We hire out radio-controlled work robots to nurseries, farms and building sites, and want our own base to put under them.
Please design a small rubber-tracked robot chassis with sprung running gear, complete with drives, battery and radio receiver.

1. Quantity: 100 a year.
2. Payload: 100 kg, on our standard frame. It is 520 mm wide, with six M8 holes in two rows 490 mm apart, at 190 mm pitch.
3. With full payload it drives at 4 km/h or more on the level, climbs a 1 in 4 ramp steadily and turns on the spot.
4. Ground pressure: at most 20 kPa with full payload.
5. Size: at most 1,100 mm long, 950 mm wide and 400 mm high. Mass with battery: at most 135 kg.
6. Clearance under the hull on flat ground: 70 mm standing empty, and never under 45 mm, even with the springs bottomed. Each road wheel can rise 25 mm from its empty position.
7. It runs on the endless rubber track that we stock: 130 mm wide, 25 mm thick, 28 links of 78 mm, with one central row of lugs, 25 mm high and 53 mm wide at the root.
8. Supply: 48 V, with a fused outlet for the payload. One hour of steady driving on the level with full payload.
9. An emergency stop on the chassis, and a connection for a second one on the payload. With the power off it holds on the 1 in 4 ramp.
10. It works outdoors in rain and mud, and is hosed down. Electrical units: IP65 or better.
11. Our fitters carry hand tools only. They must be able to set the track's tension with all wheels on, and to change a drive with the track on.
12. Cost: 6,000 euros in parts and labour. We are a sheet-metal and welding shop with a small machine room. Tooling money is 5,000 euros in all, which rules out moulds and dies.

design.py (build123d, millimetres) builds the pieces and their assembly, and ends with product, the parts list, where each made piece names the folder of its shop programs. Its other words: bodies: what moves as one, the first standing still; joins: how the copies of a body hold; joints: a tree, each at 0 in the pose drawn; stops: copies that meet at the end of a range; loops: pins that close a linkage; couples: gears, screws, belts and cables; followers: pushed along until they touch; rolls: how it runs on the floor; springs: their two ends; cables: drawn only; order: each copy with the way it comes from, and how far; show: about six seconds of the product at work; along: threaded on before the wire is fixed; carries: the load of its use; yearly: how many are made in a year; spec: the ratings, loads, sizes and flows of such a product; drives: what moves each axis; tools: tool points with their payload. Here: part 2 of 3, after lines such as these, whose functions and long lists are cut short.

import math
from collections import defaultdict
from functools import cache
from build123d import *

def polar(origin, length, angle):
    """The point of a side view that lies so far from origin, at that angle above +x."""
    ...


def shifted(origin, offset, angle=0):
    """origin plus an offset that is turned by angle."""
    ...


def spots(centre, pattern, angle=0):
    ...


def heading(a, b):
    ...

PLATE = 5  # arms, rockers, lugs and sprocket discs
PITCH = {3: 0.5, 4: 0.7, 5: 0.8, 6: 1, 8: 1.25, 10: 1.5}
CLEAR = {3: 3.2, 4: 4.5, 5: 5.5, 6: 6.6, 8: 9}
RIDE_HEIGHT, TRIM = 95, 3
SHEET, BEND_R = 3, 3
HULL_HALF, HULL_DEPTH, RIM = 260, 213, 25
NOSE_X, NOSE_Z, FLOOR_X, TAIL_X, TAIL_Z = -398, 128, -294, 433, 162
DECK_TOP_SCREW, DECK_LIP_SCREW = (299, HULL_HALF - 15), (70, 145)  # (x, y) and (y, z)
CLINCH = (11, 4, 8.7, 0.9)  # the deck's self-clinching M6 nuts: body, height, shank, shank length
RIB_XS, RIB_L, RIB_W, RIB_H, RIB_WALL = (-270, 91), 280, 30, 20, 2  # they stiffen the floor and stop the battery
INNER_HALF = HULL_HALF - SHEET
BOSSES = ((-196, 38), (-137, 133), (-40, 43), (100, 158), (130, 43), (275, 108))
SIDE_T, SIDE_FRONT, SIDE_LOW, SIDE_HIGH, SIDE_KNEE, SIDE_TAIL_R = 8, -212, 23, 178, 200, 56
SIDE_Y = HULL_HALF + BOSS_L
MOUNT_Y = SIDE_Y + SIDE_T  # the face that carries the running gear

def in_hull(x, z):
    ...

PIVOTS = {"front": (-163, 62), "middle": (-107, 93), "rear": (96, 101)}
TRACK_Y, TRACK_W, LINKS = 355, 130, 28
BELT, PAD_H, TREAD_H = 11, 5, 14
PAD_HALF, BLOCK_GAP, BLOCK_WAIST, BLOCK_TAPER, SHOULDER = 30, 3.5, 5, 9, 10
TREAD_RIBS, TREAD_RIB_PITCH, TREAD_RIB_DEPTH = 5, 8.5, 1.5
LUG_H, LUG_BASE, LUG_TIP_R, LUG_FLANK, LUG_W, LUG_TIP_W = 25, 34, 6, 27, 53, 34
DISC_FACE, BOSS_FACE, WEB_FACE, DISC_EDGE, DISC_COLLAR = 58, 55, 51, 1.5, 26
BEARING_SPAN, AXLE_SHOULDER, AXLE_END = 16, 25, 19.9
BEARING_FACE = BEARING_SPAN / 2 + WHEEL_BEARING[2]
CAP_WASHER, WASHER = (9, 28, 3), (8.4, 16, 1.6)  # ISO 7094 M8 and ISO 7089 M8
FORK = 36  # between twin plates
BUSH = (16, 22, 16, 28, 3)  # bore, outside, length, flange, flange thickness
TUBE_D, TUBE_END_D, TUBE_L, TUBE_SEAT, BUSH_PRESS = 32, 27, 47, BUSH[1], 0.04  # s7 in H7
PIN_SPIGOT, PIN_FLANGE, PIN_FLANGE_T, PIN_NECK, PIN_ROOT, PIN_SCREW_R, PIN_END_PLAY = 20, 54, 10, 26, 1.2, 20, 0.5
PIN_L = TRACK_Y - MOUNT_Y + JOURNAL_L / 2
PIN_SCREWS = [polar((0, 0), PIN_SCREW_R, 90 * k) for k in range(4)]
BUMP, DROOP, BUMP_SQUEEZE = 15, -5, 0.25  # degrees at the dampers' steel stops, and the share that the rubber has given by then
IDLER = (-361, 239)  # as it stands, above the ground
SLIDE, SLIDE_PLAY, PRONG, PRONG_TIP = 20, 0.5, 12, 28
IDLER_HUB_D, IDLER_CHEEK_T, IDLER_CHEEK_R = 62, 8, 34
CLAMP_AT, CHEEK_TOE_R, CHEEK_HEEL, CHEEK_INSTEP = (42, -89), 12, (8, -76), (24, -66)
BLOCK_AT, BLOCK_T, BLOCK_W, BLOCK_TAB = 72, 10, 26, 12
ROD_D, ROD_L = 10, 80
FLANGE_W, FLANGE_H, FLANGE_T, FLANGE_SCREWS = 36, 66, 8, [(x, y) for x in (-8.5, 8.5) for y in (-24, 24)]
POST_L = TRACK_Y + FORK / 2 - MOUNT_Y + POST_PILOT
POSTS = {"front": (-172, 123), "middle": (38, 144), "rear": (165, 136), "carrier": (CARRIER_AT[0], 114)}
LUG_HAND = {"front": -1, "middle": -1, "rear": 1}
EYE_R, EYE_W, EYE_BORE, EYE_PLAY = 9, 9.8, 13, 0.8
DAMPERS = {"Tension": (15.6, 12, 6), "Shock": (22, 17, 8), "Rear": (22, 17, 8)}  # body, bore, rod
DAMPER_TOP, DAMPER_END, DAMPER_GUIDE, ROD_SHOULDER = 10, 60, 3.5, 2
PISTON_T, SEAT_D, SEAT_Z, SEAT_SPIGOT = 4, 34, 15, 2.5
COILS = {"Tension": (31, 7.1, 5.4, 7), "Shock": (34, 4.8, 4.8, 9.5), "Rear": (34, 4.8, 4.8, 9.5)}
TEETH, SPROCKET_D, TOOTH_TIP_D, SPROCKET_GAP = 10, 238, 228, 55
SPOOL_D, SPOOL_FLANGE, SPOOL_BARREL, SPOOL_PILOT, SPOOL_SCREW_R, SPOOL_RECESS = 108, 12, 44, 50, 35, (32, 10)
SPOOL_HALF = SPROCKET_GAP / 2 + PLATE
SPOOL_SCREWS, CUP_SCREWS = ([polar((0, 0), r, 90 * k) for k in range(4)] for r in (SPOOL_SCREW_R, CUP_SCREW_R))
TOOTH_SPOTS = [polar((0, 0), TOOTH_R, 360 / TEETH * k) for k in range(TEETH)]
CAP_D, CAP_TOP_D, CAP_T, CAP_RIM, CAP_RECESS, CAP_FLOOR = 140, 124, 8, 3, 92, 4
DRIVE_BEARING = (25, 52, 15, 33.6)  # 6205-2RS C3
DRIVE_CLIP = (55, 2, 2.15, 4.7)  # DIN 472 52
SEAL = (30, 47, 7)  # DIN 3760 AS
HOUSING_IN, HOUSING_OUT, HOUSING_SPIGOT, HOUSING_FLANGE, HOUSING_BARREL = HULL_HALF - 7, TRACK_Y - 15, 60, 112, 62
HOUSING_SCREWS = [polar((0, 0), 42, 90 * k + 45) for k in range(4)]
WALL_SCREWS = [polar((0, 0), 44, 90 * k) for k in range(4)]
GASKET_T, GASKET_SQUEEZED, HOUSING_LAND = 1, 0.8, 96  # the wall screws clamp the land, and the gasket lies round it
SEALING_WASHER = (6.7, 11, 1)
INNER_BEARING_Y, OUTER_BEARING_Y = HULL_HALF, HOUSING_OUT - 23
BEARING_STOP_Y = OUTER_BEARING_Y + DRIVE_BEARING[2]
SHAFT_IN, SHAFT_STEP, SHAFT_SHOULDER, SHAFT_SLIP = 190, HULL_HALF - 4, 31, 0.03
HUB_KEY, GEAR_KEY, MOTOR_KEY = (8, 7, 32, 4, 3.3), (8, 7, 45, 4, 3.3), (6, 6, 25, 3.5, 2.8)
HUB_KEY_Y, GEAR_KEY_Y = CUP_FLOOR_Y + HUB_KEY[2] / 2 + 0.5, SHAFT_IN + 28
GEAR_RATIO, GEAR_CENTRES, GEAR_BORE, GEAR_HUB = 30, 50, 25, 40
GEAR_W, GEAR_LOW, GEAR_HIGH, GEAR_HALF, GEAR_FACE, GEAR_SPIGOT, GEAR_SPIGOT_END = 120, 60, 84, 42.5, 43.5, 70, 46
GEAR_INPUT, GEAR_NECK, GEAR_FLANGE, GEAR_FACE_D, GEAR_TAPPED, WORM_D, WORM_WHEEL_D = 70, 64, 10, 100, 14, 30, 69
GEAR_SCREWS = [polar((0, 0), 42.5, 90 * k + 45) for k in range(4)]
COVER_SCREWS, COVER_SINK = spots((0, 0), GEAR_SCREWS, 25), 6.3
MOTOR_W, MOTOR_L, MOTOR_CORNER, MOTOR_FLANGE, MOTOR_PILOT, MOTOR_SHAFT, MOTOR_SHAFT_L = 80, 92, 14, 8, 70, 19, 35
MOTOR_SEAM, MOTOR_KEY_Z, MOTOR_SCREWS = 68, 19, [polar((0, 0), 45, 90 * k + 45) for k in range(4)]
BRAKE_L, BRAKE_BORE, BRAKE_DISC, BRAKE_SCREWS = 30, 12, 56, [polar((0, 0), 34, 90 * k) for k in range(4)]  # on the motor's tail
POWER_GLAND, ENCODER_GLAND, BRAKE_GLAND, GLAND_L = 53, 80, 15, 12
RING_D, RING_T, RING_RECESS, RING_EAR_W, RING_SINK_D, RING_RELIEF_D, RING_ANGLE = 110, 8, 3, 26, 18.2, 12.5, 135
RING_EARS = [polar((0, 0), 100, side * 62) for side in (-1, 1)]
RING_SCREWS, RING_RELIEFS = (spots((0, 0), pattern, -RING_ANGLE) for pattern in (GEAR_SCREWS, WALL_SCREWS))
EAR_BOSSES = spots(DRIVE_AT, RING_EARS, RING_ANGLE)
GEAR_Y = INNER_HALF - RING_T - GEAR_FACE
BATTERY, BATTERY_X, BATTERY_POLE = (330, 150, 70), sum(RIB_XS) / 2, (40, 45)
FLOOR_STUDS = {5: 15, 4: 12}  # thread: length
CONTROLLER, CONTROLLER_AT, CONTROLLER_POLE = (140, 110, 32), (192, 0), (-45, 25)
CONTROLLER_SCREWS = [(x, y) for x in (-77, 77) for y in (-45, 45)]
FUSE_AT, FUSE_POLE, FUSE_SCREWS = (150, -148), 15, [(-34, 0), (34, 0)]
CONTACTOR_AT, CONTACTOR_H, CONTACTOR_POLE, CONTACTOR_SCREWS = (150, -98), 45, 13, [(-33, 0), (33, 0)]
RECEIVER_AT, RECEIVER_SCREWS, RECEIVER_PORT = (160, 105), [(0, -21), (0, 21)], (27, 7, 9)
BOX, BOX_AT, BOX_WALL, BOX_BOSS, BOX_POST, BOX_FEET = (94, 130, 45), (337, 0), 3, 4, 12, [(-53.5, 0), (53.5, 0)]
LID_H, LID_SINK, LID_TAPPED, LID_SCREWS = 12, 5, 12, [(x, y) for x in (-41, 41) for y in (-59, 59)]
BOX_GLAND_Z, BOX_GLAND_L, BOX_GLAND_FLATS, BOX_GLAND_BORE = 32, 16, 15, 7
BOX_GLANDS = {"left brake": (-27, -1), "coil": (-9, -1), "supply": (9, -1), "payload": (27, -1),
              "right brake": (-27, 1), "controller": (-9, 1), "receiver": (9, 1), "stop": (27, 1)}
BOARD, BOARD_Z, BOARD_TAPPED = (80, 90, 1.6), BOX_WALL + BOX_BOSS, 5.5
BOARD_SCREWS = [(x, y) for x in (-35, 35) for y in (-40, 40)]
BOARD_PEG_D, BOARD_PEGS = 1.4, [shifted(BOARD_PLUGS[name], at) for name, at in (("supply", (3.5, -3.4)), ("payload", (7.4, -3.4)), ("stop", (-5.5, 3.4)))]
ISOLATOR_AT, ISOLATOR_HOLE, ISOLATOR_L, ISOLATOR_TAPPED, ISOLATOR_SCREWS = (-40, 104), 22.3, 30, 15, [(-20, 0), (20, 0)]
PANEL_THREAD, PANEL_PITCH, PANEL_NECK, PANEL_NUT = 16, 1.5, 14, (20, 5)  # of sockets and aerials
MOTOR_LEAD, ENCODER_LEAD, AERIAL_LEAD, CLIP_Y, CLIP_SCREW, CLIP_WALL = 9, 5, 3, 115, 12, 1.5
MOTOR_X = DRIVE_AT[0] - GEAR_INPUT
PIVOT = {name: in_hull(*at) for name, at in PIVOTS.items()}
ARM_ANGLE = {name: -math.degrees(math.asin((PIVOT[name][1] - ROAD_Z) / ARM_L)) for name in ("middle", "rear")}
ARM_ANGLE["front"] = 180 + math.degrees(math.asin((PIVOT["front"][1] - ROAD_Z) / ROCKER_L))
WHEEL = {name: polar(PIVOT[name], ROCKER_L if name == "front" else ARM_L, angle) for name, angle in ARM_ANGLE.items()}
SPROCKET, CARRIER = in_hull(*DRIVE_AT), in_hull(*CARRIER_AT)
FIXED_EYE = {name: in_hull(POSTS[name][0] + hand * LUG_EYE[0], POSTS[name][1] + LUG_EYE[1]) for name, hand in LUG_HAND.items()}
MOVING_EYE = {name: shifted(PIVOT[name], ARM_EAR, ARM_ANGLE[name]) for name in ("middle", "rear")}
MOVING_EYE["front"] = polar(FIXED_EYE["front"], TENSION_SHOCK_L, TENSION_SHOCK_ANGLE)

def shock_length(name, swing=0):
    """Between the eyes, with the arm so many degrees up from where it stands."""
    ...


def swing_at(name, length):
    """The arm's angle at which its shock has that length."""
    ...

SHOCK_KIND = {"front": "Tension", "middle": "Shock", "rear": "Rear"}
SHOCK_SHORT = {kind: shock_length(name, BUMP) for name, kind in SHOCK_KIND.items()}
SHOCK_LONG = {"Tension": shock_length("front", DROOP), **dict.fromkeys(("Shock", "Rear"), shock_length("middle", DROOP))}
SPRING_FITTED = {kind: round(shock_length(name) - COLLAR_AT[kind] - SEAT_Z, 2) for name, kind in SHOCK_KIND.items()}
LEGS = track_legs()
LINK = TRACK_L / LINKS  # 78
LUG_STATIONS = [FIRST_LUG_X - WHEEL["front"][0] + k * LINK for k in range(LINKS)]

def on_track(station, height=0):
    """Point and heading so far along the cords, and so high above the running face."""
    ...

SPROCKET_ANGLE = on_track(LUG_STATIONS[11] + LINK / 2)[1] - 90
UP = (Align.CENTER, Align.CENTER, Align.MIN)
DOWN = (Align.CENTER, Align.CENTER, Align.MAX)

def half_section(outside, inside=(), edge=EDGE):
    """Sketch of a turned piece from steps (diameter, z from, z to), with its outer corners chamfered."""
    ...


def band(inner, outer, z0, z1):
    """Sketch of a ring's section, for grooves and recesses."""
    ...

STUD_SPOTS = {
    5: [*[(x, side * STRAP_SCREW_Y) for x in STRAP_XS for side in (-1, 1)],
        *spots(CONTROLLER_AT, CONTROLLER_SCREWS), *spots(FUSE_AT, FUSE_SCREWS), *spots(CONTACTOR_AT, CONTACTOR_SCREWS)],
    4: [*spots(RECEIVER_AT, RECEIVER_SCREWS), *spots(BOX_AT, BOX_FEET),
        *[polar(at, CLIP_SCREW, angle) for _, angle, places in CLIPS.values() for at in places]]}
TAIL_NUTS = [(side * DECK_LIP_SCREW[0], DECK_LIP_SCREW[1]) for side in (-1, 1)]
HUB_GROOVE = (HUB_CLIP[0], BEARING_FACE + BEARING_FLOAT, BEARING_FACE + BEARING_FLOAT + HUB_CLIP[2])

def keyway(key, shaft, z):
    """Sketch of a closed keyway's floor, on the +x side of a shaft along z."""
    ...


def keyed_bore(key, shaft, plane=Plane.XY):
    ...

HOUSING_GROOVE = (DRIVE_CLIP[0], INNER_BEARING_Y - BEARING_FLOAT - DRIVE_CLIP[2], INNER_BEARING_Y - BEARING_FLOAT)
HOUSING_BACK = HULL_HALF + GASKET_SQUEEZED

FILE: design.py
@cache
def make_damper_rod(kind):
    """Eye, spring seat, rod and piston. The rod's shoulder meets the body at full bump, and the piston meets the rod's guide at full droop."""
    (_, bore, d), (coil, wire, *_) = DAMPERS[kind], COILS[kind]
    shoulder, piston = SHOCK_SHORT[kind] - DAMPER_END, SHOCK_LONG[kind] - DAMPER_END + DAMPER_GUIDE
    with BuildPart() as rod:
        revolve(half_section([(SEAT_D, SEAT_Z - 3, SEAT_Z), (coil - 2 * wire - 1, SEAT_Z, SEAT_Z + SEAT_SPIGOT), (d + 2 * ROD_SHOULDER, SEAT_Z + SEAT_SPIGOT, shoulder),
                              (d, shoulder, piston), (bore - 0.1, piston, piston + PISTON_T)]), Axis.Z)
        with Locations((0, 0, EYE_R + 0.5)):
            Cone(EYE_R, SEAT_D / 2 - 3, SEAT_Z - 3 - EYE_R, align=UP)
        Box(2 * EYE_R - 4, EYE_W, EYE_R + 1, align=UP)
        with Locations(Plane.XZ):
            Cylinder(EYE_R, EYE_W)
            Hole(EYE_BORE / 2)
    return rod.part


@cache
def make_bump_stop(kind):
    """A rubber ring round the rod's shoulder, at its free length."""
    (outside, _, rod), foot = DAMPERS[kind], SEAT_Z + SEAT_SPIGOT
    free = round((SHOCK_SHORT[kind] - DAMPER_END - foot) / (1 - BUMP_SQUEEZE))
    with BuildPart() as stop:
        revolve(half_section([(outside - 1, foot, foot + free)], [(rod + 2 * ROD_SHOULDER, foot, foot + free)]), Axis.Z)
    return stop.part


# ---------------------------------------------------------------- track, drawn in the side view with z across it
def tread_bar():
    """Two ribbed blocks side by side, on z = 0; x runs from the pad's middle groove to its end."""
    half, near, far, high = TRACK_W / 2 - 0.5, BLOCK_GAP / 2, PAD_HALF - 1, TREAD_H - PAD_H
    with BuildPart() as bar:
        with BuildSketch(Plane.XY.offset(-1)):
            Polygon((near, near), (far - BLOCK_WAIST, near), (far, near + 3 * BLOCK_WAIST), (far, half), (near, half), align=None)
        extrude(amount=high + 1, taper=BLOCK_TAPER)
        with BuildSketch(Plane.YZ):
            with Locations(((half - SHOULDER + BLOCK_GAP) / 2, high)):
                with GridLocations(TREAD_RIB_PITCH, 0, TREAD_RIBS, 1):
                    Rectangle(TREAD_RIB_DEPTH * math.sqrt(2), TREAD_RIB_DEPTH * math.sqrt(2), rotation=45)
            Polygon((half, 0.5), (half, high), (half - SHOULDER, high), align=None)
        extrude(amount=PAD_HALF, mode=Mode.SUBTRACT)
        mirror(about=Plane.XZ)
    return bar.part


def drive_lug():
    with BuildPart() as lug:
        with BuildSketch():
            with BuildLine():
                tip = CenterArc((0, LUG_H - LUG_TIP_R), LUG_TIP_R, LUG_FLANK, 180 - 2 * LUG_FLANK)
                Polyline(tip @ 1, (-LUG_BASE / 2, -1), (LUG_BASE / 2, -1), tip @ 0)
            make_face()
        extrude(amount=LUG_W / 2, both=True)
        with BuildSketch(Plane.YZ):
            Polygon((-1, -LUG_W / 2), (LUG_H + 1, -LUG_TIP_W / 2), (LUG_H + 1, LUG_TIP_W / 2), (-1, LUG_W / 2), align=None)
        extrude(amount=LUG_BASE, both=True, mode=Mode.INTERSECT)
    return lug.part


@cache
def make_track():
    pads = [[on_track(s + d, BELT + h)[0] for d, h in ((-PAD_HALF, PAD_H), (0, PAD_H), (PAD_HALF, PAD_H), (LINK / 2, 0))] for s in LUG_STATIONS]
    bars = []
    for start, middle, end, _ in pads:
        for edge, hand in ((start, 90), (end, -90)):
            way = heading(middle, edge)
            bars.append(Plane(middle, polar((0, 0), 1, way), polar((0, 0), 1, way + hand)))
    with BuildPart() as track:
        with BuildSketch():
            with BuildLine():
                for (start, middle, end, groove), after in zip(pads, pads[1:] + pads[:1]):
                    Polyline(start, middle, end)
                    ThreePointArc(end, groove, after[0])
            make_face()
            with BuildLine():
                for a, ra, b, rb, way, _, wrap in LEGS:
                    Line(polar(a, ra, way - 90), polar(b, rb, way - 90))
                    ThreePointArc(*[polar(b, rb, way - 90 + wrap * k / 2) for k in range(3)])
            make_face(mode=Mode.SUBTRACT)
        extrude(amount=TRACK_W / 2, both=True)
        with Locations(*[Location(*on_track(s)) for s in LUG_STATIONS]):
            add(drive_lug())
        with Locations(*bars):
            add(tread_bar())
    return track.part


# ---------------------------------------------------------------- gearmotor
WORM_PLANE = Plane((-GEAR_INPUT, GEAR_CENTRES, 0), (0, 1, 0), (1, 0, 0))  # the motor's flange; z points into the gearbox
WORM_L = GEAR_INPUT + GEAR_W / 2 - 8
WORM_BEARING = (47, 12, 21)  # diameter, from, to


@cache
def make_gearbox_case():
    with BuildPart() as case:
        with BuildSketch():
            with Locations((0, (GEAR_HIGH - GEAR_LOW) / 2)):
                RectangleRounded(GEAR_W, GEAR_HIGH + GEAR_LOW, 10)
        extrude(amount=GEAR_HALF, both=True)
        with BuildSketch(Plane.XY.offset(GEAR_HALF)):  # pockets between the ribs
            with Locations((0, (GEAR_HIGH - GEAR_LOW) / 2)):
                RectangleRounded(GEAR_W - 8, GEAR_HIGH + GEAR_LOW - 8, 6)
            for angle in (45, 90, 135):
                Rectangle(3 * GEAR_HIGH, 5, rotation=angle, mode=Mode.SUBTRACT)
        pockets = extrude(amount=-10, mode=Mode.SUBTRACT)
        mirror(pockets, about=Plane.XY, mode=Mode.SUBTRACT)
        Cylinder(GEAR_FACE_D / 2, 2 * GEAR_FACE)
        Cylinder(GEAR_SPIGOT / 2 - 0.02, 2 * GEAR_SPIGOT_END)
        with Locations(WORM_PLANE):
            Cylinder(GEAR_NECK / 2, GEAR_INPUT, align=UP)
            Box(MOTOR_W, MOTOR_W, GEAR_FLANGE, align=UP)
            Cylinder(MOTOR_PILOT / 2, 3.5, align=UP, mode=Mode.SUBTRACT)
            Cylinder(WORM_D / 2 + 0.05, WORM_L + 0.2, align=UP, mode=Mode.SUBTRACT)
            with Locations((0, 0, WORM_BEARING[1] - 0.05)):
                Cylinder(WORM_BEARING[0] / 2 + 0.05, WORM_BEARING[2] - WORM_BEARING[1] + 0.1, align=UP, mode=Mode.SUBTRACT)
            with Locations(*MOTOR_SCREWS):
                Cylinder(6 / 2, GEAR_FLANGE, align=UP, mode=Mode.SUBTRACT)
        Cylinder(WORM_WHEEL_D / 2 + 3, 24.4, mode=Mode.SUBTRACT)
        Hole(GEAR_HUB / 2 + 0.05)
        with Locations((0, 0, -GEAR_SPIGOT_END), (0, 0, GEAR_SPIGOT_END)):
            Cylinder(GEAR_HUB / 2 + 8, 3, mode=Mode.SUBTRACT)  # oil seals
        with Locations(*[(x, y, side * GEAR_FACE) for side in (-1, 1) for x, y in GEAR_SCREWS]):
            Cylinder(8 / 2, 2 * GEAR_TAPPED, mode=Mode.SUBTRACT)
        with Locations(*[(x, y, side * GEAR_FACE) for side in (-1, 1) for x, y in COVER_SCREWS]):
            Cylinder(5.5, 2 * COVER_SINK, mode=Mode.SUBTRACT)
            Cylinder(6 / 2, 2 * (COVER_SINK + GEAR_TAPPED), mode=Mode.SUBTRACT)
    return case.part


@cache
def make_gearbox_wheel():
    with BuildPart() as wheel:
        Cylinder(WORM_WHEEL_D / 2, 24)
        Cylinder(GEAR_HUB / 2, 2 * GEAR_SPIGOT_END)
        extrude(keyed_bore(GEAR_KEY, GEAR_BORE), amount=GEAR_SPIGOT_END, both=True, mode=Mode.SUBTRACT)
    return wheel.part


@cache
def make_gearbox_worm():
    with BuildPart() as worm:
        revolve(half_section([(WORM_D, 4, WORM_BEARING[1]), WORM_BEARING, (WORM_D, WORM_BEARING[2], WORM_L)]), Axis.Z)
        extrude(keyed_bore(MOTOR_KEY, MOTOR_SHAFT), amount=MOTOR_SHAFT_L + 2, mode=Mode.SUBTRACT)
    return worm.part


def motor_section(plane):
    with BuildSketch(plane) as section:
        Rectangle(MOTOR_W, MOTOR_W)
        chamfer(section.vertices(), MOTOR_CORNER)
        with Locations(*MOTOR_SCREWS):
            Circle(5.5, mode=Mode.SUBTRACT)
    return section.sketch


@cache
def make_motor_stator():
    """z = 0 is the flange's face, and the glands point down along -x."""
    with BuildPart() as stator:
        with BuildSketch():
            RectangleRounded(MOTOR_W, MOTOR_W, 4)
            with Locations(*MOTOR_SCREWS):
                Circle(CLEAR[6] / 2, mode=Mode.SUBTRACT)
        extrude(amount=-MOTOR_FLANGE)
        extrude(motor_section(Plane.XY), amount=-MOTOR_L)
        with BuildSketch(Plane.XY.offset(-MOTOR_SEAM)):  # the seam of the encoder's cover
            Rectangle(MOTOR_W, MOTOR_W)
            Rectangle(MOTOR_W - 1.6, MOTOR_W - 1.6, mode=Mode.SUBTRACT)
        extrude(amount=-1, mode=Mode.SUBTRACT)
        Cylinder(MOTOR_PILOT / 2 - 0.02, 3, align=UP)
        for z, d in ((POWER_GLAND, 17), (ENCODER_GLAND, 11)):
            with BuildSketch(Plane((-MOTOR_W / 2, 0, -z), z_dir=(-1, 0, 0))):
                RegularPolygon(d / 2, 6, major_radius=False)
            extrude(amount=GLAND_L)
        with Locations((0, 0, -MOTOR_L / 2)):
            Cylinder(22.5, MOTOR_L - 19.6, mode=Mode.SUBTRACT)
        Hole(MOTOR_SHAFT / 2 + 0.05)
        with Locations(*[(x, y, -MOTOR_L) for x, y in BRAKE_SCREWS]):
            Cylinder(4 / 2, 10, align=UP, mode=Mode.SUBTRACT)
    return stator.part


@cache
def make_motor_rotor():
    with BuildPart() as rotor:
        revolve(half_section([(BRAKE_BORE - 0.02, -MOTOR_L - BRAKE_L / 2, 1 - MOTOR_L), (MOTOR_SHAFT - 0.02, 1 - MOTOR_L, 10 - MOTOR_L),
                              (44, 10 - MOTOR_L, -10), (MOTOR_SHAFT - 0.02, -10, MOTOR_SHAFT_L)]), Axis.Z)
        extrude(keyway(MOTOR_KEY, MOTOR_SHAFT, MOTOR_KEY_Z), amount=MOTOR_SHAFT, mode=Mode.SUBTRACT)
        with Locations((BRAKE_BORE - 1.5, 0, -MOTOR_L - 1)):
            Box(BRAKE_BORE, BRAKE_BORE, BRAKE_L, align=DOWN, mode=Mode.SUBTRACT)  # a flat drives the brake's disc
    return rotor.part


@cache
def make_brake_body():
    with BuildPart() as brake:
        extrude(motor_section(Plane.XY), amount=-BRAKE_L)
        chamfer(brake.faces().sort_by(Axis.Z)[0].edges(), 1)
        with Locations(Plane((-MOTOR_W / 2, 0, -BRAKE_GLAND), z_dir=(-1, 0, 0))):
            Cylinder(4.5, GLAND_L, align=UP)
        with Locations((0, 0, -7)):
            Cylinder(BRAKE_DISC / 2 + 1, 6.4, mode=Mode.SUBTRACT)
        Cylinder(BRAKE_BORE / 2 + 2, BRAKE_L / 2 + 2, align=DOWN, mode=Mode.SUBTRACT)
        with Locations(-Plane.XY.offset(-BRAKE_L)):
            with Locations(*BRAKE_SCREWS):
                CounterBoreHole(CLEAR[4] / 2, 4, 6)
    return brake.part


@cache
def make_brake_disc():
    with BuildPart() as disc:
        with BuildSketch(Plane.XY.offset(-7)):
            Circle(BRAKE_DISC / 2)
            Circle(BRAKE_BORE / 2, mode=Mode.SUBTRACT)
            with Locations((BRAKE_BORE - 1.48, 0)):
                Rectangle(BRAKE_BORE, BRAKE_BORE)
        extrude(amount=3, both=True)
    return disc.part


# ---------------------------------------------------------------- electrics, on z = 0
FOOT_T, STUD_H = 3, 12


def terminal_stud():
    with BuildPart() as stud:
        with BuildSketch():
            RegularPolygon(5, 6, major_radius=False)
        extrude(amount=STUD_H - 4)
        Cylinder(3, STUD_H, align=UP)
    return stud.part


def foot_plate(length, width, screws, d):
    with BuildSketch() as foot:
        RectangleRounded(length, width, 4)
        with Locations(*screws):
            Circle(CLEAR[d] / 2, mode=Mode.SUBTRACT)
    return foot.sketch


@cache
def make_battery():
    with BuildPart() as battery:
        Box(*BATTERY, align=UP)
        fillet(battery.edges().filter_by(Axis.X), 5)
        with Locations(*[Plane((BATTERY[0] / 2, side * BATTERY_POLE[0], BATTERY_POLE[1]), z_dir=(1, 0, 0)) for side in (-1, 1)]):
            add(terminal_stud())
        with Locations(Plane((BATTERY[0] / 2, 0, BATTERY_POLE[1]), z_dir=(1, 0, 0))):
            Cylinder(9, 6, align=UP)  # charging port
    return battery.part


SOCKET_Z, SOCKET_L = 14, 8
CONTROLLER_SOCKETS = [(MOTOR_X - gland - CONTROLLER_AT[0], w) for gland, w in ((POWER_GLAND, 24), (ENCODER_GLAND, 14))]
SIGNAL_SOCKETS = {"board": (50, 25), "receiver": (-10, 35)}


@cache
def make_controller():
    length, width, height = CONTROLLER
    with BuildPart() as controller:
        extrude(foot_plate(length + 28, width, CONTROLLER_SCREWS, 5), amount=FOOT_T)
        Box(length, width, height, align=UP)
        with Locations((25, -18, height)):
            with GridLocations(0, 8, 1, 8):
                Box(80, 4, 12, mode=Mode.SUBTRACT)  # cooling fins
        with Locations(*[(CONTROLLER_POLE[0], side * CONTROLLER_POLE[1], height) for side in (-1, 1)]):
            add(terminal_stud())
        for x, w in CONTROLLER_SOCKETS:
            with Locations((x, 0, SOCKET_Z)):
                Box(w, width + 2 * SOCKET_L, 12)
        with Locations(*[(x, y, height) for x, y in SIGNAL_SOCKETS.values()]):
            Box(16, 8, SOCKET_L, align=UP)
    return controller.part


@cache
def make_fuse_holder():
    with BuildPart() as holder:
        extrude(foot_plate(82, 26, FUSE_SCREWS, 5), amount=FOOT_T)
        Box(54, 26, 16, align=UP)
        Box(14, 12, 22, align=UP)  # the fuse
        with Locations((-FUSE_POLE, 0, 16), (FUSE_POLE, 0, 16)):
            add(terminal_stud())
    return holder.part


@cache
def make_contactor():
    with BuildPart() as contactor:
        extrude(foot_plate(80, 24, CONTACTOR_SCREWS, 5), amount=FOOT_T)
        Cylinder(25, CONTACTOR_H, align=UP)
        with Locations((0, -CONTACTOR_POLE, CONTACTOR_H), (0, CONTACTOR_POLE, CONTACTOR_H)):
            add(terminal_stud())
        with Locations((18, -4, CONTACTOR_H), (18, 4, CONTACTOR_H)):
            Box(4.8, 0.8, 8, align=UP)  # coil tabs
    return contactor.part


@cache
def make_receiver():
    reach, y, z = RECEIVER_PORT
    with BuildPart() as receiver:
        extrude(foot_plate(44, 54, RECEIVER_SCREWS, 4), amount=FOOT_T)
        Box(44, 30, 15, align=UP)
        with Locations((0, -y, z), (0, y, z)):
            Cylinder(4, 2 * reach, rotation=(0, 90, 0))  # two aerial sockets in front; supply and signal behind
    return receiver.part


def box_room(plane):
    with BuildSketch(plane) as room:
        Rectangle(BOX[0] - 2 * BOX_WALL, BOX[1] - 2 * BOX_WALL)
        with Locations(*LID_SCREWS):
            RectangleRounded(BOX_POST, BOX_POST, BOX_WALL - 0.5, mode=Mode.SUBTRACT)
    return room.sketch


def box_gland():
    """An M12 gland with its lock nut; z = 0 is the wall's outer face."""
    with BuildPart() as gland:
        with BuildSketch(*[Plane.XY.offset(z) for z in (-BOX_WALL - 4, 0, 7)]):
            RegularPolygon(BOX_GLAND_FLATS / 2, 6, major_radius=False)
        extrude(amount=4)
        revolve(half_section([(12, -BOX_WALL - 5, 0), (14, 0, BOX_GLAND_L)], edge=1.5), Axis.Z)
    return gland.part


@cache
def make_control_box():
    length, width, height = BOX
    with BuildPart() as box:
        with BuildSketch():
            RectangleRounded(length, width, 5)
        extrude(amount=height)
        extrude(foot_plate(length + 24, 40, BOX_FEET, 4), amount=FOOT_T)
        extrude(box_room(Plane.XY.offset(BOX_WALL)), amount=height, mode=Mode.SUBTRACT)
        with Locations(*[(x, y, BOARD_Z) for x, y in BOARD_SCREWS]):
            Cylinder(3.5, BOX_BOSS, align=DOWN)
            Cylinder(3 / 2, BOARD_TAPPED, align=DOWN, mode=Mode.SUBTRACT)
        with Locations(*[(x, y, height) for x, y in LID_SCREWS]):
            Cylinder(4 / 2, LID_TAPPED, align=DOWN, mode=Mode.SUBTRACT)
        with Locations(*[Plane((x, side * width / 2, BOX_GLAND_Z), (0, 0, 1), (0, side, 0)) for x, side in BOX_GLANDS.values()]):
            add(box_gland())
            Cylinder(BOX_GLAND_BORE / 2, 2 * BOX_GLAND_L, mode=Mode.SUBTRACT)
    return box.part


@cache
def make_control_box_lid():
    with BuildPart() as lid:
        with BuildSketch():
            RectangleRounded(*BOX[:2], 5)
        extrude(amount=LID_H)
        chamfer(lid.faces().sort_by(Axis.Z)[-1].edges(), 1)
        extrude(box_room(Plane.XY), amount=LID_H - BOX_WALL, mode=Mode.SUBTRACT)
        with Locations(*[(x, y, LID_H) for x, y in LID_SCREWS]):
            CounterBoreHole(CLEAR[4] / 2, 4, LID_SINK)
    return lid.part


@cache
def make_cable_clip(cable):
    with BuildPart() as clip:
        with BuildSketch(Plane.XZ):
            with Locations((0, cable / 2 + CLIP_WALL)):
                Circle(cable / 2 + CLIP_WALL)
            Rectangle(CLIP_SCREW + 6, 2 * CLIP_WALL, align=Align.MIN)
            with Locations((0, cable / 2 + CLIP_WALL)):
                Circle(cable / 2, mode=Mode.SUBTRACT)
        extrude(amount=5, both=True)
        with Locations((CLIP_SCREW, 0)):
            Hole(CLEAR[4] / 2)
    return clip.part


@cache
def make_stop_board():
    with BuildPart() as board:
        with BuildSketch():
            Rectangle(*BOARD[:2])
            with Locations(*BOARD_SCREWS):
                Circle(CLEAR[3] / 2, mode=Mode.SUBTRACT)
            with Locations(*BOARD_PEGS):
                Circle(BOARD_PEG_D / 2, mode=Mode.SUBTRACT)  # for the keying pegs of the JST VH headers
        extrude(amount=BOARD[2])
    return board.part


# Panel units: z = 0 is the wall's outer face.
STOP_DEEP, STOP_TERMINAL = 47, (5, 19, -39)


@cache
def make_isolator_body():
    with BuildPart() as body:
        with BuildSketch(Plane.XY.offset(-SHEET)):
            RectangleRounded(54, 46, 6)
        extrude(amount=-ISOLATOR_L)
        revolve(half_section([(22, -SHEET - 1, 8)]), Axis.Z)
        with Locations((0, 0, 8)):
            Cylinder(6.05, 20, align=DOWN, mode=Mode.SUBTRACT)
        with Locations((0, 0, -10)):
            Cylinder(9.05, 4, mode=Mode.SUBTRACT)  # the knob's cam turns here
        with Locations(-Plane.XY.offset(-SHEET - ISOLATOR_L)):
            with Locations((-14, 0), (14, 0)):
                add(terminal_stud())
        with Locations(*[(x, y, -SHEET) for x, y in ISOLATOR_SCREWS]):
            Cylinder(5 / 2, ISOLATOR_TAPPED, align=DOWN, mode=Mode.SUBTRACT)
    return body.part


@cache
def make_isolator_knob():
    with BuildPart() as knob:
        revolve(half_section([(18, -11.9, -8.1), (12, -8.1, 8.2), (21, 8.2, 14)]), Axis.Z)
        with BuildSketch(Plane.XY.offset(14)):
            SlotOverall(21, 7, rotation=90)
        extrude(amount=16)
    return knob.part


@cache
def make_panel_socket(cap):
    """With its cap, of that length, screwed on."""
    with BuildPart() as socket:
        revolve(half_section([(PANEL_THREAD, -PANEL_NECK, 0), (23, 0, 3), (17, 3, 5), (21, 5, 5 + cap)]), Axis.Z)
        with Locations((0, 0, 5)):
            with PolarLocations(11, 12):
                Cylinder(1.2, cap, align=UP, mode=Mode.SUBTRACT)
    return socket.part


@cache
def make_aerial():
    with BuildPart() as aerial:
        Cylinder(18, 15, align=UP)
        fillet(aerial.edges().group_by(Axis.Z)[-1], 6)
        revolve(half_section([(PANEL_THREAD, -PANEL_NECK, 1)]), Axis.Z)
    return aerial.part


@cache
def make_stop_body():
    with BuildPart() as body:
        revolve(half_section([(22, -13, 0), (29.5, 0, 11)]), Axis.Z)
        with Locations((0, 0, 11)):
            Cylinder(9.15, 5.8, align=DOWN, mode=Mode.SUBTRACT)
    return body.part


@cache
def make_stop_head():
    with BuildPart() as head:
        with Locations((0, 0, 20)):
            Cylinder(20, 19, align=UP)
        fillet(head.edges().group_by(Axis.Z)[-1], 9.5)
        with Locations((0, 0, 20)):
            Cylinder(9, 9.8, align=DOWN)
    return head.part


@cache
def make_stop_nut():
    with BuildPart() as nut:
        revolve(band(22, 29, -SHEET - 6, -SHEET), Axis.Z)
        with PolarLocations(29 / 2, 12):
            Hole(1.5)
    return nut.part


@cache
def make_stop_contacts():
    with BuildPart() as contacts:
        with Locations((0, 0, -13)):
            Box(29.5, 29.5, 6, align=DOWN)
        with Locations((-STOP_TERMINAL[0], 0, -19), (STOP_TERMINAL[0], 0, -19)):
            Box(9.7, 2 * STOP_TERMINAL[1], STOP_DEEP - 19, align=DOWN)
    return contacts.part


# ---------------------------------------------------------------- standard parts
# Heads by thread: diameter, height, hexagon socket
BUTTON = {3: (5.7, 1.65, 2), 5: (9.5, 2.75, 3), 6: (10.5, 3.3, 4), 8: (14, 4.4, 5)}
CAP_HEAD = {4: (7, 4, 3), 6: (10, 6, 5), 8: (13, 8, 6)}
SUNK_HEAD = {5: (11.2, 3.1, 3), 8: (17.92, 4.96, 5)}
HEX_HEAD, LOCK_NUT = {8: (13, 5.3), 10: (16, 6.4)}, (16, 8.4)  # ISO 4017, and ISO 4032 M10: flats, height
NYLON_NUTS = {4: (7, 3.2, 1.8), 5: (8, 4.7, 1.5), 8: (13, 6, 2)}  # ISO 10511, and DIN 985 M8: flats, hexagon, insert


@cache
def make_screw(standard, d, length):
    head, high, socket = {"ISO7380": BUTTON, "ISO4762": CAP_HEAD, "ISO10642": SUNK_HEAD}[standard][d]
    top = 0 if standard == "ISO10642" else high
    with BuildPart() as screw:
        with BuildSketch(Plane.XZ):
            with BuildLine():
                if standard == "ISO7380":
                    crown = ThreePointArc((head / 2, 0.15 * high), (0.38 * head, 0.67 * high), (0.65 * socket, high))
                    neck = [(d / 2, 0), (head / 2, 0)]
                elif standard == "ISO4762":
                    crown = Line((head / 2, 0.9 * high), (0.45 * head, high))
                    neck = [(d / 2, 0), (head / 2, 0)]
                else:
                    crown = Line((d / 2, -high), (head / 2, 0))
                    neck = []
                Polyline(crown @ 1, (0, top), (0, -length), (0.4 * d, -length), (d / 2, 0.1 * d - length), *neck, crown @ 0)
            make_face()
        revolve(axis=Axis.Z)
        with BuildSketch(Plane.XY.offset(top)):
            RegularPolygon(socket / 2, 6, major_radius=False)
        extrude(amount=-0.6 * high, mode=Mode.SUBTRACT)
    return screw.part


def hexagon(flats, high):
    """A head or nut blank on z = 0, with its corners turned off."""
    with BuildPart() as blank:
        with BuildSketch():
            RegularPolygon(flats / 2, 6, major_radius=False)
        extrude(amount=high)
        revolve(half_section([(1.16 * flats, 0, high)], edge=0.07 * flats), Axis.Z, mode=Mode.INTERSECT)
    return blank.part


@cache
def make_hex_screw(d, length):
    with BuildPart() as screw:
        add(hexagon(*HEX_HEAD[d]))
        Cylinder(d / 2, length, align=DOWN)
        chamfer(screw.faces().sort_by(Axis.Z)[0].edges(), 0.6)
    return screw.part


@cache
def make_plain_nut(d, flats, high):
    with BuildPart() as nut:
        add(hexagon(flats, high))
        Hole(d / 2)
    return nut.part


@cache
def make_nut(d):
    flats, high, insert = NYLON_NUTS[d]
    with BuildPart() as nut:
        with BuildSketch():
            RegularPolygon(flats / 2, 6, major_radius=False)
        extrude(amount=high)
        Cylinder(0.46 * flats, high + insert, align=UP)
        Hole(d / 2)
    return nut.part


@cache
def make_clinch_nut():
    body, high, shank, deep = CLINCH
    with BuildPart() as nut:
        Cylinder(body / 2, high, align=UP)
        Cylinder(shank / 2, deep, align=DOWN)
        Hole(6 / 2)
    return nut.part


@cache
def make_floor_stud(d):
    """Self-clinching; its head ends flush with the floor's underside."""
    with BuildPart() as stud:
        Cylinder(d / 2, FLOOR_STUDS[d], align=UP)
        chamfer(stud.edges().sort_by(Axis.Z)[-1], 0.12 * d)
    return stud.part


@cache
def make_ring(inner, outer, width, edge=0.3):
    """A washer, or a bearing's ring."""
    with BuildPart() as ring:
        revolve(half_section([(outer, 0, width)], [(inner, 0, width)], edge), Axis.Z)
    return ring.part


@cache
def make_bush():
    bore, outside, length, flange, thick = BUSH
    with BuildPart() as bush:
        revolve(half_section([(outside + BUSH_PRESS, thick - length, 0), (flange, 0, thick)], [(bore, thick - length, thick)]), Axis.Z)
    return bush.part


@cache
def make_circlip(groove, thick, _, width):
    with BuildPart() as clip:
        with BuildSketch():
            Circle(groove / 2)
            with Locations((0, -0.2 * width)):
                Circle(groove / 2 - 0.8 * width, mode=Mode.SUBTRACT)
            with Locations((-6, 3.4 - groove / 2), (6, 3.4 - groove / 2)):
                Circle(2.8)
                Circle(1.25, mode=Mode.SUBTRACT)
            Circle(groove / 2, mode=Mode.INTERSECT)
            Rectangle(7.1, groove, align=(Align.CENTER, Align.MAX), mode=Mode.SUBTRACT)
        extrude(amount=thick)
    return clip.part


@cache
def make_shaft_seal():
    r, outer, w = SEAL[0] / 2, SEAL[1] / 2, SEAL[2]
    with BuildPart() as seal:
        with BuildSketch(Plane.XZ):
            Polygon((r, 0.3), (r + 1.5, 0), (outer - 0.6, 0), (outer, 0.7), (outer, w - 0.7), (outer - 0.6, w), (outer - 2.3, w), (outer - 2.3, 2),
                    (r + 2.2, 2), (r + 2.8, w - 0.4), (r + 1.6, w - 0.4), (r, w - 2), (r + 1.2, 1.6), (r, 0.7), align=None)
        revolve(axis=Axis.Z)
    return seal.part


@cache
def make_key(width, height, length, *_):
    with BuildPart() as key:
        with BuildSketch():
            SlotOverall(length, width)
        extrude(amount=height)
        chamfer(key.edges().filter_by(Plane.XY), 0.3)
    return key.part


# ---------------------------------------------------------------- layout: where each copy sits, what it moves with, and how it goes in
HULL = Pos(0, 0, RIDE_HEIGHT) * Rot(0, -TRIM, 0)
SIDES = {"left": -1, "right": 1}
PLACES, BODIES = defaultdict(list), defaultdict(list, frame=[])
JOINS, JOINTS, STOPS, LOOPS, COUPLES, FOLLOWERS, SPRINGS, DRIVES, ORDER = ([] for _ in range(9))


def lay(piece, place, body="frame"):
    """Notes one more copy of a piece, and gives its name."""
    PLACES[piece].append(place)
    BODIES[body].append(f"{piece}-{len(PLACES[piece])}")
    return BODIES[body][-1]


def way_at(angle):
    x, z = polar((0, 0), 1, angle)
    return x, 0, z


def axial(at, y, side, angle=TRIM, facing=1):
    """A place on a cross axis, y from the chassis' middle; its z points outward, or inward with facing = -1."""
    return Plane((at[0], side * y, at[1]), way_at(angle), (0, side * facing, 0)).location


def flat(at, y, side, thick=PLATE, angle=TRIM, hand=1):
    """The place of a plate that is drawn as seen from the left, and lies from y to y + thick; hand = -1 turns it over."""
    return Plane((at[0], side * (y + thick / 2) + hand * thick / 2, at[1]), way_at(angle + 90 - 90 * hand), (0, -hand, 0)).location


def along(at, side, angle):
    """A place in the track's middle plane, whose z points at that angle and whose y lies across."""
    return Plane((at[0], side * TRACK_Y, at[1]), way_at(angle - 90), way_at(angle)).location


def put(copies, way, travel=60):
    return {"put": [copies] if isinstance(copies, str) else list(copies), "from": tuple(way), "travel": travel}


def lower(copies, way, travel):
    """Comes down from above, and then moves so far to its place."""
    return {"put": list(copies), "path": [tuple(Vector(way) * travel), tuple(Vector(way_at(TRIM + 90)) * 250)]}


def group(name, steps, way, travel):
    """Builds these steps aside, and puts them in as one."""
    return [{"group": name, "steps": steps}, put("@" + name, way, travel)]


def join(how, first, *others):
    JOINS.extend([first, other, how] for other in others)


def hinge(name, on, moves, at, side, axis=(0, -1, 0), **more):
    JOINTS.append({"name": name, "type": "hinge", "on": on, "moves": moves, "at": (at[0], side * TRACK_Y, at[1]), "axis": axis, **more})

def fit_cap(at, y, side, body, facing=1, screw="Cap screw", washer="Cap washer", thick=CAP_WASHER[2]):
    """The large washer and the screw on the end of an axle, pin or shaft."""
    place, way = axial(at, y, side, facing=facing), (0, side * facing, 0)
    return [put(lay(washer, place, body), way, 20), put(lay(screw, place * Pos(Z=thick), body), way, 25)]


def fit_bearing(piece, place, shaft, turning, still):
    """Pressed on its shaft; its outer ring slides into the hub or housing."""
    rings = lay(f"{piece} inner ring", place, turning), lay(f"{piece} outer ring", place, still)
    join("press", rings[0], shaft)
    return rings


def fit_wheel(name, kind, at, side, carrier):
    """A twin wheel in its hub. Gives its two discs, the steps before the track goes on, and those after."""
    centre, out, back = axial(at, TRACK_Y, side), (0, side, 0), (0, -side, 0)
    axle = lay("Wheel axle", centre, name)
    rings = [fit_bearing("Wheel bearing", centre * Pos(Z=z), axle, name, carrier) for z in (-BEARING_FACE, BEARING_SPAN / 2)]
    discs = [lay(f"{kind} disc", axial(at, TRACK_Y, side, facing=facing), name) for facing in (-1, 1)]
    inner_cap = fit_cap(at, TRACK_Y - BOSS_FACE, side, name, -1, "Axle screw")
    join("glue", axle, *inner_cap[1]["put"])  # high-strength locker: a spanner on this hexagon holds the axle while the outer screw is turned
    before = [*group(f"{name} axle", [{"put": [axle]}, put(rings[0], back), put(rings[1], out)], out, 100),
              put(lay("Hub circlip", centre * Pos(Z=HUB_GROOVE[1]), carrier), out, 40), put(discs[0], back), *inner_cap]
    hinge(name, carrier, name, at, side)
    return discs, before, [put(discs[1], out), *fit_cap(at, TRACK_Y + BOSS_FACE, side, name)]


def fit_bracket(name, side):
    """A post with its flange and its two lugs or cheeks. Gives these two, the welding steps, and the step of its screws."""
    at, out = in_hull(*POSTS[name]), (0, side, 0)
    kind, angle = ("carrier cheek", TRIM + 90) if name == "carrier" else ("shock lug", TRIM)
    flange = lay("Post flange", axial(at, MOUNT_Y, side, angle))
    post = lay("Post", axial(at, TRACK_Y + FORK / 2 - POST_L, side))
    lugs = [lay(f"{which} {kind}", flat(at, y, side, hand=LUG_HAND.get(name, 1)))
            for which, y in (("Inner", TRACK_Y - FORK / 2 - PLATE), ("Outer", TRACK_Y + FORK / 2))]
    join("weld", post, flange, *lugs)  # MIG fillets
    screws = [lay("Flange screw", axial(spot, MOUNT_Y + FLANGE_T, side)) for spot in spots(at, FLANGE_SCREWS, angle)]
    return lugs, [{"put": [flange]}, put(post, out, 25), put(lugs[0], out), put(lugs[1], out, 20)], put(screws, out, 110)


def fit_shock(label, name, side, arm):
    """A coil-over shock between an arm and its bracket. Gives its own steps, its way up, and those of its two bolts."""
    kind, top, foot, out, back = SHOCK_KIND[name], FIXED_EYE[name], MOVING_EYE[name], (0, side, 0), (0, -side, 0)
    angle, case, rod = heading(foot, top), f"{label} damper", f"{label} damper rod"
    up, base = way_at(angle), along(foot, side, angle)
    seats = [base * Pos(Z=SEAT_Z + z) for z in (0, SPRING_FITTED[kind])]
    unit = [lay(f"{kind} damper body", along(top, side, angle), case), lay(f"{kind} damper rod", base, rod),
            lay(f"{name.capitalize()} bump stop", base, rod), lay(f"{kind} spring", seats[0], rod)]
    steps, bolts = [{"put": unit}], []
    for eye, body in ((foot, arm), (top, "frame")):
        spacer, collar = (lay(piece, axial(eye, TRACK_Y, side), body) for piece in ("Eye spacer", "Eye collar"))
        join("press", spacer, collar)
        steps += [put(spacer, back, 40), put(collar, out, 20)]
        nut = lay("Shock nut", axial(eye, TRACK_Y - FORK / 2 - PLATE, side, facing=-1), body)
        bolts.append([put(lay("Shock bolt", axial(eye, TRACK_Y + FORK / 2 + PLATE, side), body), out),
                      put(nut, back, 10) if body == arm else lower([nut], back, 37)])
    length = shock_length(name)
    hinge(f"{label} shock", "frame", case, top, side)
    JOINTS.append({"name": f"{label} stroke", "type": "slide", "on": case, "moves": rod, "at": tuple(base.position), "axis": up,
                   "range": [length - SHOCK_LONG[kind], length - SHOCK_SHORT[kind]]})
    LOOPS.append({"between": [rod, arm], "at": tuple(base.position), "axis": (0, 1, 0)})
    SPRINGS.append({"copy": unit[3], "from": [rod, tuple(seats[0].position)], "to": [case, tuple(seats[1].position)]})
    STOPS.extend({"joint": arm, "at": at, "between": [unit[1], unit[0]]} for at in (BUMP, swing_at(name, SHOCK_LONG[kind])))
    return steps, up, bolts


def fit_adjuster(hand, side, rocker, plates, block):
    """The idler in the rocker's fork. The track holds its hub against the jack bolt."""
    slider, adjuster, jack, lock, clamp = (f"{hand} {name}" for name in ("idler slider", "idler adjuster", "jack bolt", "lock nut", "idler clamp"))
    ahead, behind, out = way_at(180), way_at(0), (0, side, 0)
    line, seat = along(IDLER, side, 0), axial(shifted(IDLER, CLAMP_AT), TRACK_Y + FORK / 2 + PLATE, side)
    hub = lay("Idler hub", axial(IDLER, TRACK_Y, side), slider)
    cheek = lay("Idler cheek", flat(IDLER, TRACK_Y + FORK / 2 - IDLER_CHEEK_T, side, IDLER_CHEEK_T, 0), slider)
    join("weld", hub, cheek)  # MIG fillet on the barrel's side; the hub is bored afterwards
    discs, before, after = fit_wheel(f"{hand} idler", "Idler", IDLER, side, slider)
    rod, nut = lay("Tension rod", line * Pos(Z=IDLER_HUB_D / 2 + ROD_L), jack), lay("Tension nut", line * Pos(Z=BLOCK_AT + BLOCK_T), lock)
    washer, screw = lay("Clamp washer", seat, clamp), lay("Clamp screw", seat * Pos(Z=WASHER[2]), clamp)
    engaged = BLOCK_AT + BLOCK_T - IDLER_HUB_D / 2
    tight, free, undone = (mm / PITCH[ROD_D] * 360 for mm in (-SLIDE, ROD_L, ROD_L - engaged - LOCK_NUT[1]))
    JOINTS.extend([
        {"name": adjuster, "type": "slide", "on": rocker, "moves": slider, "at": tuple(line.position), "axis": ahead, "range": [-SLIDE, SLIDE],
         "holds_by": [cheek, plates[1]]},
        {"name": clamp, "type": "screw", "on": slider, "moves": clamp, "at": tuple(seat.position), "axis": out, "pitch": PITCH[8], "range": [0, 12 * 360],
         "comes_out": True, "holds_by": [washer, plates[1]]},
        {"name": jack, "type": "screw", "on": rocker, "moves": jack, "at": tuple(line.position), "axis": behind, "pitch": PITCH[ROD_D], "range": [tight, free],
         "after": {lock: undone, clamp: 180}, "comes_out": True, "holds_by": [nut, block]},
        {"name": lock, "type": "screw", "on": jack, "moves": lock, "at": tuple(line.position), "axis": behind, "pitch": PITCH[ROD_D], "range": [0, undone],
         "holds_by": [nut, block]}])
    FOLLOWERS.append({"joint": adjuster, "between": [hub, rod], "toward": -1})
    STOPS.extend([{"joint": lock, "at": undone, "between": [nut, rod]}, *[{"joint": adjuster, "at": at, "between": [screw, plates[1]]} for at in (-SLIDE, SLIDE)]])
    return discs, [*group(slider, [{"put": [hub]}, put(cheek, out, 25), *before], ahead, 130), put(washer, out, 20), put(screw, out, 25),
                   *group(jack, [{"put": [rod]}, put(nut, ahead, 65)], behind, 60)], after


def fit_arm(hand, name, side):
    """An arm or rocker with its wheels, shock and bracket, on its pin. Gives its discs, and the steps before and after the track."""
    label, pivot, out, back = f"{hand} {name}", PIVOT[name], (0, side, 0), (0, -side, 0)
    arm, piece, angle = (f"{hand} rocker", "Rocker plate", 0) if name == "front" else (f"{label} arm", "Arm plate", ARM_ANGLE[name])
    pin = lay("Pivot pin", axial(pivot, MOUNT_Y, side))
    pin_screws = [lay("Pivot screw", axial(spot, MOUNT_Y + PIN_FLANGE_T, side)) for spot in spots(pivot, PIN_SCREWS, TRIM)]
    plates = [lay(piece, flat(pivot, y, side, angle=angle), arm) for y in (TRACK_Y - FORK / 2 - PLATE, TRACK_Y + FORK / 2)]
    tube, hub = lay("Pivot tube", axial(pivot, TRACK_Y, side), arm), lay("Wheel hub", axial(WHEEL[name], TRACK_Y, side), arm)
    between = [tube, hub]
    if name == "front":
        between.append(lay("Tension block", along(IDLER, side, 0) * Pos(Z=BLOCK_AT), arm))
    for plate in plates:
        join("weld", plate, *between)  # MIG fillets; tube and hub are bored afterwards
    bushes = [lay("Pivot bush", axial(pivot, TRACK_Y + facing * TUBE_L / 2, side, facing=facing), arm) for facing in (-1, 1)]
    join("press", tube, *bushes)
    lifting = (0, 1 if name == "front" else -1, 0)
    hinge(arm, "frame", arm, pivot, side, lifting,
          range=[swing_at(name, SHOCK_LONG[SHOCK_KIND[name]]), BUMP], holds_by="load")  # the ground's load against the spring
    discs, wheel_steps, after = fit_wheel(f"{label} wheel", "Road", WHEEL[name], side, arm)
    _, bracket_steps, bracket_screws = fit_bracket(name, side)
    shock_steps, up, bolts = fit_shock(label, name, side, arm)
    steps = [{"put": [plates[0]]}, put(between, out, 20), put(plates[1], out, 20), put(bushes[0], back, 25), put(bushes[1], out, 25),
             *group(f"{label} shock", shock_steps, up, 60), *bolts[0], *wheel_steps]
    if name == "front":
        idler_discs, idler_steps, idler_after = fit_adjuster(hand, side, arm, plates, between[-1])
        discs, steps, after = discs + idler_discs, steps + idler_steps, after + idler_after
    # The arm slides on its pin hanging low, and is swung up until the shock's eye lies in the bracket.
    swung_in = put(f"@{label} suspension", out, 160) | {"turn": {"at": (pivot[0], side * TRACK_Y, pivot[1]), "axis": lifting, "angle": -25}}
    before = [put(pin, out, 20), put(pin_screws, out, 100), *group(f"{label} bracket", bracket_steps, out, 160), bracket_screws,
              {"group": f"{label} suspension", "steps": steps}, swung_in, *fit_cap(pivot, MOUNT_Y + PIN_L, side, "frame"), *bolts[1]]
    return discs, before, after


def fit_carrier(hand, side):
    cheeks, steps, screws = fit_bracket("carrier", side)
    hub = lay("Wheel hub", axial(CARRIER, TRACK_Y, side))
    join("weld", hub, *cheeks)
    discs, wheel_steps, after = fit_wheel(f"{hand} carrier roller", "Carrier", CARRIER, side, "frame")
    return discs, [*group(f"{hand} carrier", [*steps, put(hub, way_at(TRIM + 90), 20), *wheel_steps], (0, side, 0), 160), screws], after


def fit_side_plate(hand, side):
    """The side plate with the drive shaft in its housing, screwed to the tub."""
    turning, out, back = f"{hand} sprocket", (0, side, 0), (0, -side, 0)
    still, keyed = axial(SPROCKET, 0, side), axial(SPROCKET, 0, side, SPROCKET_ANGLE)
    plate = lay("Side plate", flat(in_hull(0, 0), SIDE_Y, side, SIDE_T))
    housing, shaft = lay("Bearing housing", still), lay("Drive shaft", keyed, turning)
    rings = [fit_bearing("Drive bearing", still * Pos(Z=y), shaft, turning, "frame") for y in (INNER_BEARING_Y, OUTER_BEARING_Y)]
    seal = lay("Shaft seal", axial(SPROCKET, HOUSING_OUT, side, facing=-1))
    join("press", seal, housing)
    keys = [lay(piece, keyed * Plane((d / 2 - key[3], 0, y), (0, 0, 1), (1, 0, 0)).location, turning)
            for piece, key, d, y in (("Hub key", HUB_KEY, DRIVE_BEARING[0], HUB_KEY_Y), ("Gearbox key", GEAR_KEY, GEAR_BORE, GEAR_KEY_Y))]
    join("press", shaft, *keys)
    steps = [{"put": [housing]}, *group(f"{hand} shaft", [{"put": [shaft]}, put(rings[0], back, 140), put(rings[1], out, 95)], back, 135),
             put(lay("Housing circlip", still * Pos(Z=HOUSING_GROOVE[2] - DRIVE_CLIP[1])), back, 125), put(seal, out, 75),
             put(lay("Seal sleeve", keyed * Pos(Z=BEARING_STOP_Y), turning), out, 75), put(keys, way_at(SPROCKET_ANGLE), 10), put(plate, out, 110),
             put([lay("Housing screw", axial(spot, MOUNT_Y, side)) for spot in spots(SPROCKET, HOUSING_SCREWS, TRIM)], out, 40),
             put(lay("Gasket", still * Pos(Z=HOUSING_BACK - GASKET_T)), back, 125)]
    hinge(turning, "frame", turning, SPROCKET, side)
    heads = [axial(spot, INNER_HALF, side, facing=-1) for spot in spots(SPROCKET, WALL_SCREWS, TRIM)]
    return [*group(f"{hand} side plate", steps, out, 140), put([lay("Side plate screw", axial(in_hull(*at), MOUNT_Y, side)) for at in BOSSES], out, 30),
            lower([lay("Sealing washer", place) for place in heads], back, 85),
            lower([lay("Wall screw", place * Pos(Z=SEALING_WASHER[2])) for place in heads], back, 85)]


def fit_gearmotor(hand, side):
    rotor, sprocket, out, back, ahead = f"{hand} rotor", f"{hand} sprocket", (0, side, 0), (0, -side, 0), way_at(TRIM + 180)
    centre = flat(SPROCKET, GEAR_Y, side, 0)
    flange = centre * WORM_PLANE.location
    tail, ring = flange * Pos(Z=-MOTOR_L), axial(SPROCKET, INNER_HALF, side, TRIM + RING_ANGLE, -1)
    gearbox = [lay("Gearbox case", centre), lay("Gearbox wheel", axial(SPROCKET, GEAR_Y, side, SPROCKET_ANGLE), sprocket), lay("Gearbox worm", flange, rotor)]
    covers = [put([lay("Gearbox cover screw", axial(spot, GEAR_Y + facing * (GEAR_FACE - COVER_SINK), side, facing=facing))
                   for spot in spots(SPROCKET, COVER_SCREWS, TRIM)], (0, side * facing, 0), 25) for facing in (-1, 1)]
    motor = [lay("Motor stator", flange), lay("Motor rotor", flange, rotor)]
    key = lay("Motor key", flange * Plane((MOTOR_SHAFT / 2 - MOTOR_KEY[3], 0, MOTOR_KEY_Z), (0, 0, 1), (1, 0, 0)).location, rotor)
    join("press", key, motor[1])
    motor_steps = [{"put": motor}, put(key, way_at(TRIM + 90), 10), put([lay("Brake body", tail), lay("Brake disc", tail, rotor)], ahead, 30),
                   put([lay("Brake screw", tail * Pos(x, y, 6 - BRAKE_L) * Rot(X=180)) for x, y in BRAKE_SCREWS], ahead, 45)]
    steps = [{"put": gearbox}, *covers, *group(f"{hand} motor", motor_steps, ahead, 45),
             put([lay("Motor screw", flange * Pos(x, y, -MOTOR_FLANGE) * Rot(X=180)) for x, y in MOTOR_SCREWS], ahead, 140),
             put(lay("Gearbox ring", ring), out, 20),
             put([lay("Gearbox screw", ring * Pos(x, y, (RING_SINK_D - SUNK_HEAD[8][0]) / 2) * Rot(X=180)) for x, y in RING_SCREWS], out, 25)]
    JOINTS.append({"name": rotor, "type": "hinge", "on": "frame", "moves": rotor, "at": tuple(flange.position), "axis": way_at(TRIM)})
    COUPLES.append({"follows": rotor, "drive": sprocket, "ratio": GEAR_RATIO, "between": [gearbox[2], gearbox[1]], "unit": True})
    # 750 W at 3000 rpm is 2.39 N m; through 30:1 at 72 % that is 52 N m and 100 rpm, or 1.3 m/s. The controller's 38 A limit gives 98 N m,
    # and the brake slips at 92 N m on the sprocket: the gearbox is rated for both. With 100 kg a side needs 24 N m to speed up on the level,
    # 42 to 62 to turn on the spot, 50 up 16 degrees, 58 up 20 and 78 up 30; the motor's thermistor limits how long it gives more than 52.
    DRIVES.append({"joint": sprocket, "by": motor, "rated": 50, "peak": 100, "speed": 600, "brake": True})
    # The ring's two M8 at 15 kN each, 100 mm from the axis, hold 360 N m at a friction of 0.12.
    return [{"group": f"{hand} gearmotor", "steps": steps},
            lower([f"@{hand} gearmotor"], back, INNER_HALF - SHAFT_IN + 2),
            lower([lay("Ring screw", ring * Pos(x, y, RING_T)) for x, y in RING_EARS], back, 120)]


def fit_sprocket(hand, side):
    """A toothed ring on a spool, between two discs. The outer disc goes on after the track."""
    body, out, back = f"{hand} sprocket", (0, side, 0), (0, -side, 0)
    outward, inward = (axial(SPROCKET, TRACK_Y, side, SPROCKET_ANGLE, facing) for facing in (1, -1))
    ring, disc = lay("Sprocket", outward * Pos(Z=-SPROCKET_GAP / 2), body), lay("Outer sprocket disc", outward * Pos(Z=SPROCKET_GAP / 2), body)
    steps = [{"put": [lay("Sprocket hub", outward, body)]}, put(lay("Inner sprocket disc", inward * Pos(Z=SPROCKET_GAP / 2), body), back, 20),
             put([lay("Inner disc screw", inward * Pos(x, y, SPOOL_HALF), body) for x, y in CUP_SCREWS], back, 25), put(ring, out, 70)]
    before = [*group(f"{hand} sprocket core", steps, out, 100),
              *fit_cap(SPROCKET, TRACK_Y + SPOOL_HALF - SPOOL_RECESS[1], side, body, washer="End washer", thick=PLATE)]
    after = [put(disc, out), put([lay("Tooth screw", outward * Pos(x, y, SPOOL_HALF - 0.1), body) for x, y in TOOTH_SPOTS], out, 75),
             put(lay("Sprocket cap", outward * Pos(Z=SPOOL_HALF), body), out),
             put([lay("Sprocket cap screw", outward * Pos(x, y, SPOOL_HALF + CAP_FLOOR), body) for x, y in SPOOL_SCREWS], out, 30)]
    return disc, before, after


def fit_running_gear(hand, side):
    gear = {"carrier roller": fit_carrier(hand, side), **{f"{name} wheel": fit_arm(hand, name, side) for name in PIVOTS}, "sprocket": fit_sprocket(hand, side)}
    track = lay("Track", flat((0, 0), TRACK_Y, side, 0, 0))
    wheels = {name: discs[1] for name, (discs, _, _) in gear.items() if name != "sprocket"} | {"idler": gear["front wheel"][0][3]}
    COUPLES.extend({"follows": f"{hand} {name}", "drive": f"{hand} sprocket", "between": [disc, gear["sprocket"][0]], "belt": track}
                   for name, disc in wheels.items())
    return [*(step for _, before, _ in gear.values() for step in before), put(track, (0, side, 0), 140), *(step for _, _, after in gear.values() for step in after)]


def fit_tub():
    """Studs and nuts are clinched into the sheets before these are welded."""
    tub, ribs = lay("Tub", HULL), [lay("Cross rib", HULL * Pos(x, 0, SHEET + RIB_H / 2) * Rot(X=90)) for x in RIB_XS]
    studs = [lay(piece, on_floor(at, -SHEET)) for piece, places in (("Unit stud", STUD_SPOTS[5]), ("Clip stud", STUD_SPOTS[4])) for at in places]
    nuts, below = [lay("Deck nut", on_tail(at, -SHEET) * Rot(X=180)) for at in TAIL_NUTS], way_at(TRIM - 90)
    join("press", tub, *studs, *nuts)
    join("weld", tub, *ribs)  # MIG, stitched
    steps = [{"put": [tub]}, put(studs, below, 20), put(nuts, way_at(TRIM + 180), 10), put(ribs, (0, 0, 1), 220)]
    for hand, side in SIDES.items():
        wall, bosses = lay(f"{hand.capitalize()} wall", HULL), [lay("Side boss", axial(in_hull(*at), HULL_HALF, side)) for at in (*BOSSES, *EAR_BOSSES)]
        nut = lay("Deck nut", HULL * Pos(DECK_TOP_SCREW[0], side * DECK_TOP_SCREW[1], HULL_DEPTH - SHEET) * Rot(X=180))
        join("press", wall, nut)
        join("weld", wall, tub, *bosses)
        steps += [*group(f"{hand} wall", [{"put": [wall]}, put(nut, below, 10)], (0, side, 0), 60), put(bosses, (0, side, 0), 20)]
    return steps


def on_floor(at, z=0):
    return HULL * Pos(*at, SHEET + z)


def on_tail(at, x=0):
    """A place on the rear wall's outer face, with z pointing out."""
    return HULL * Plane((TAIL_X + x, *at), (0, 1, 0), (1, 0, 0)).location
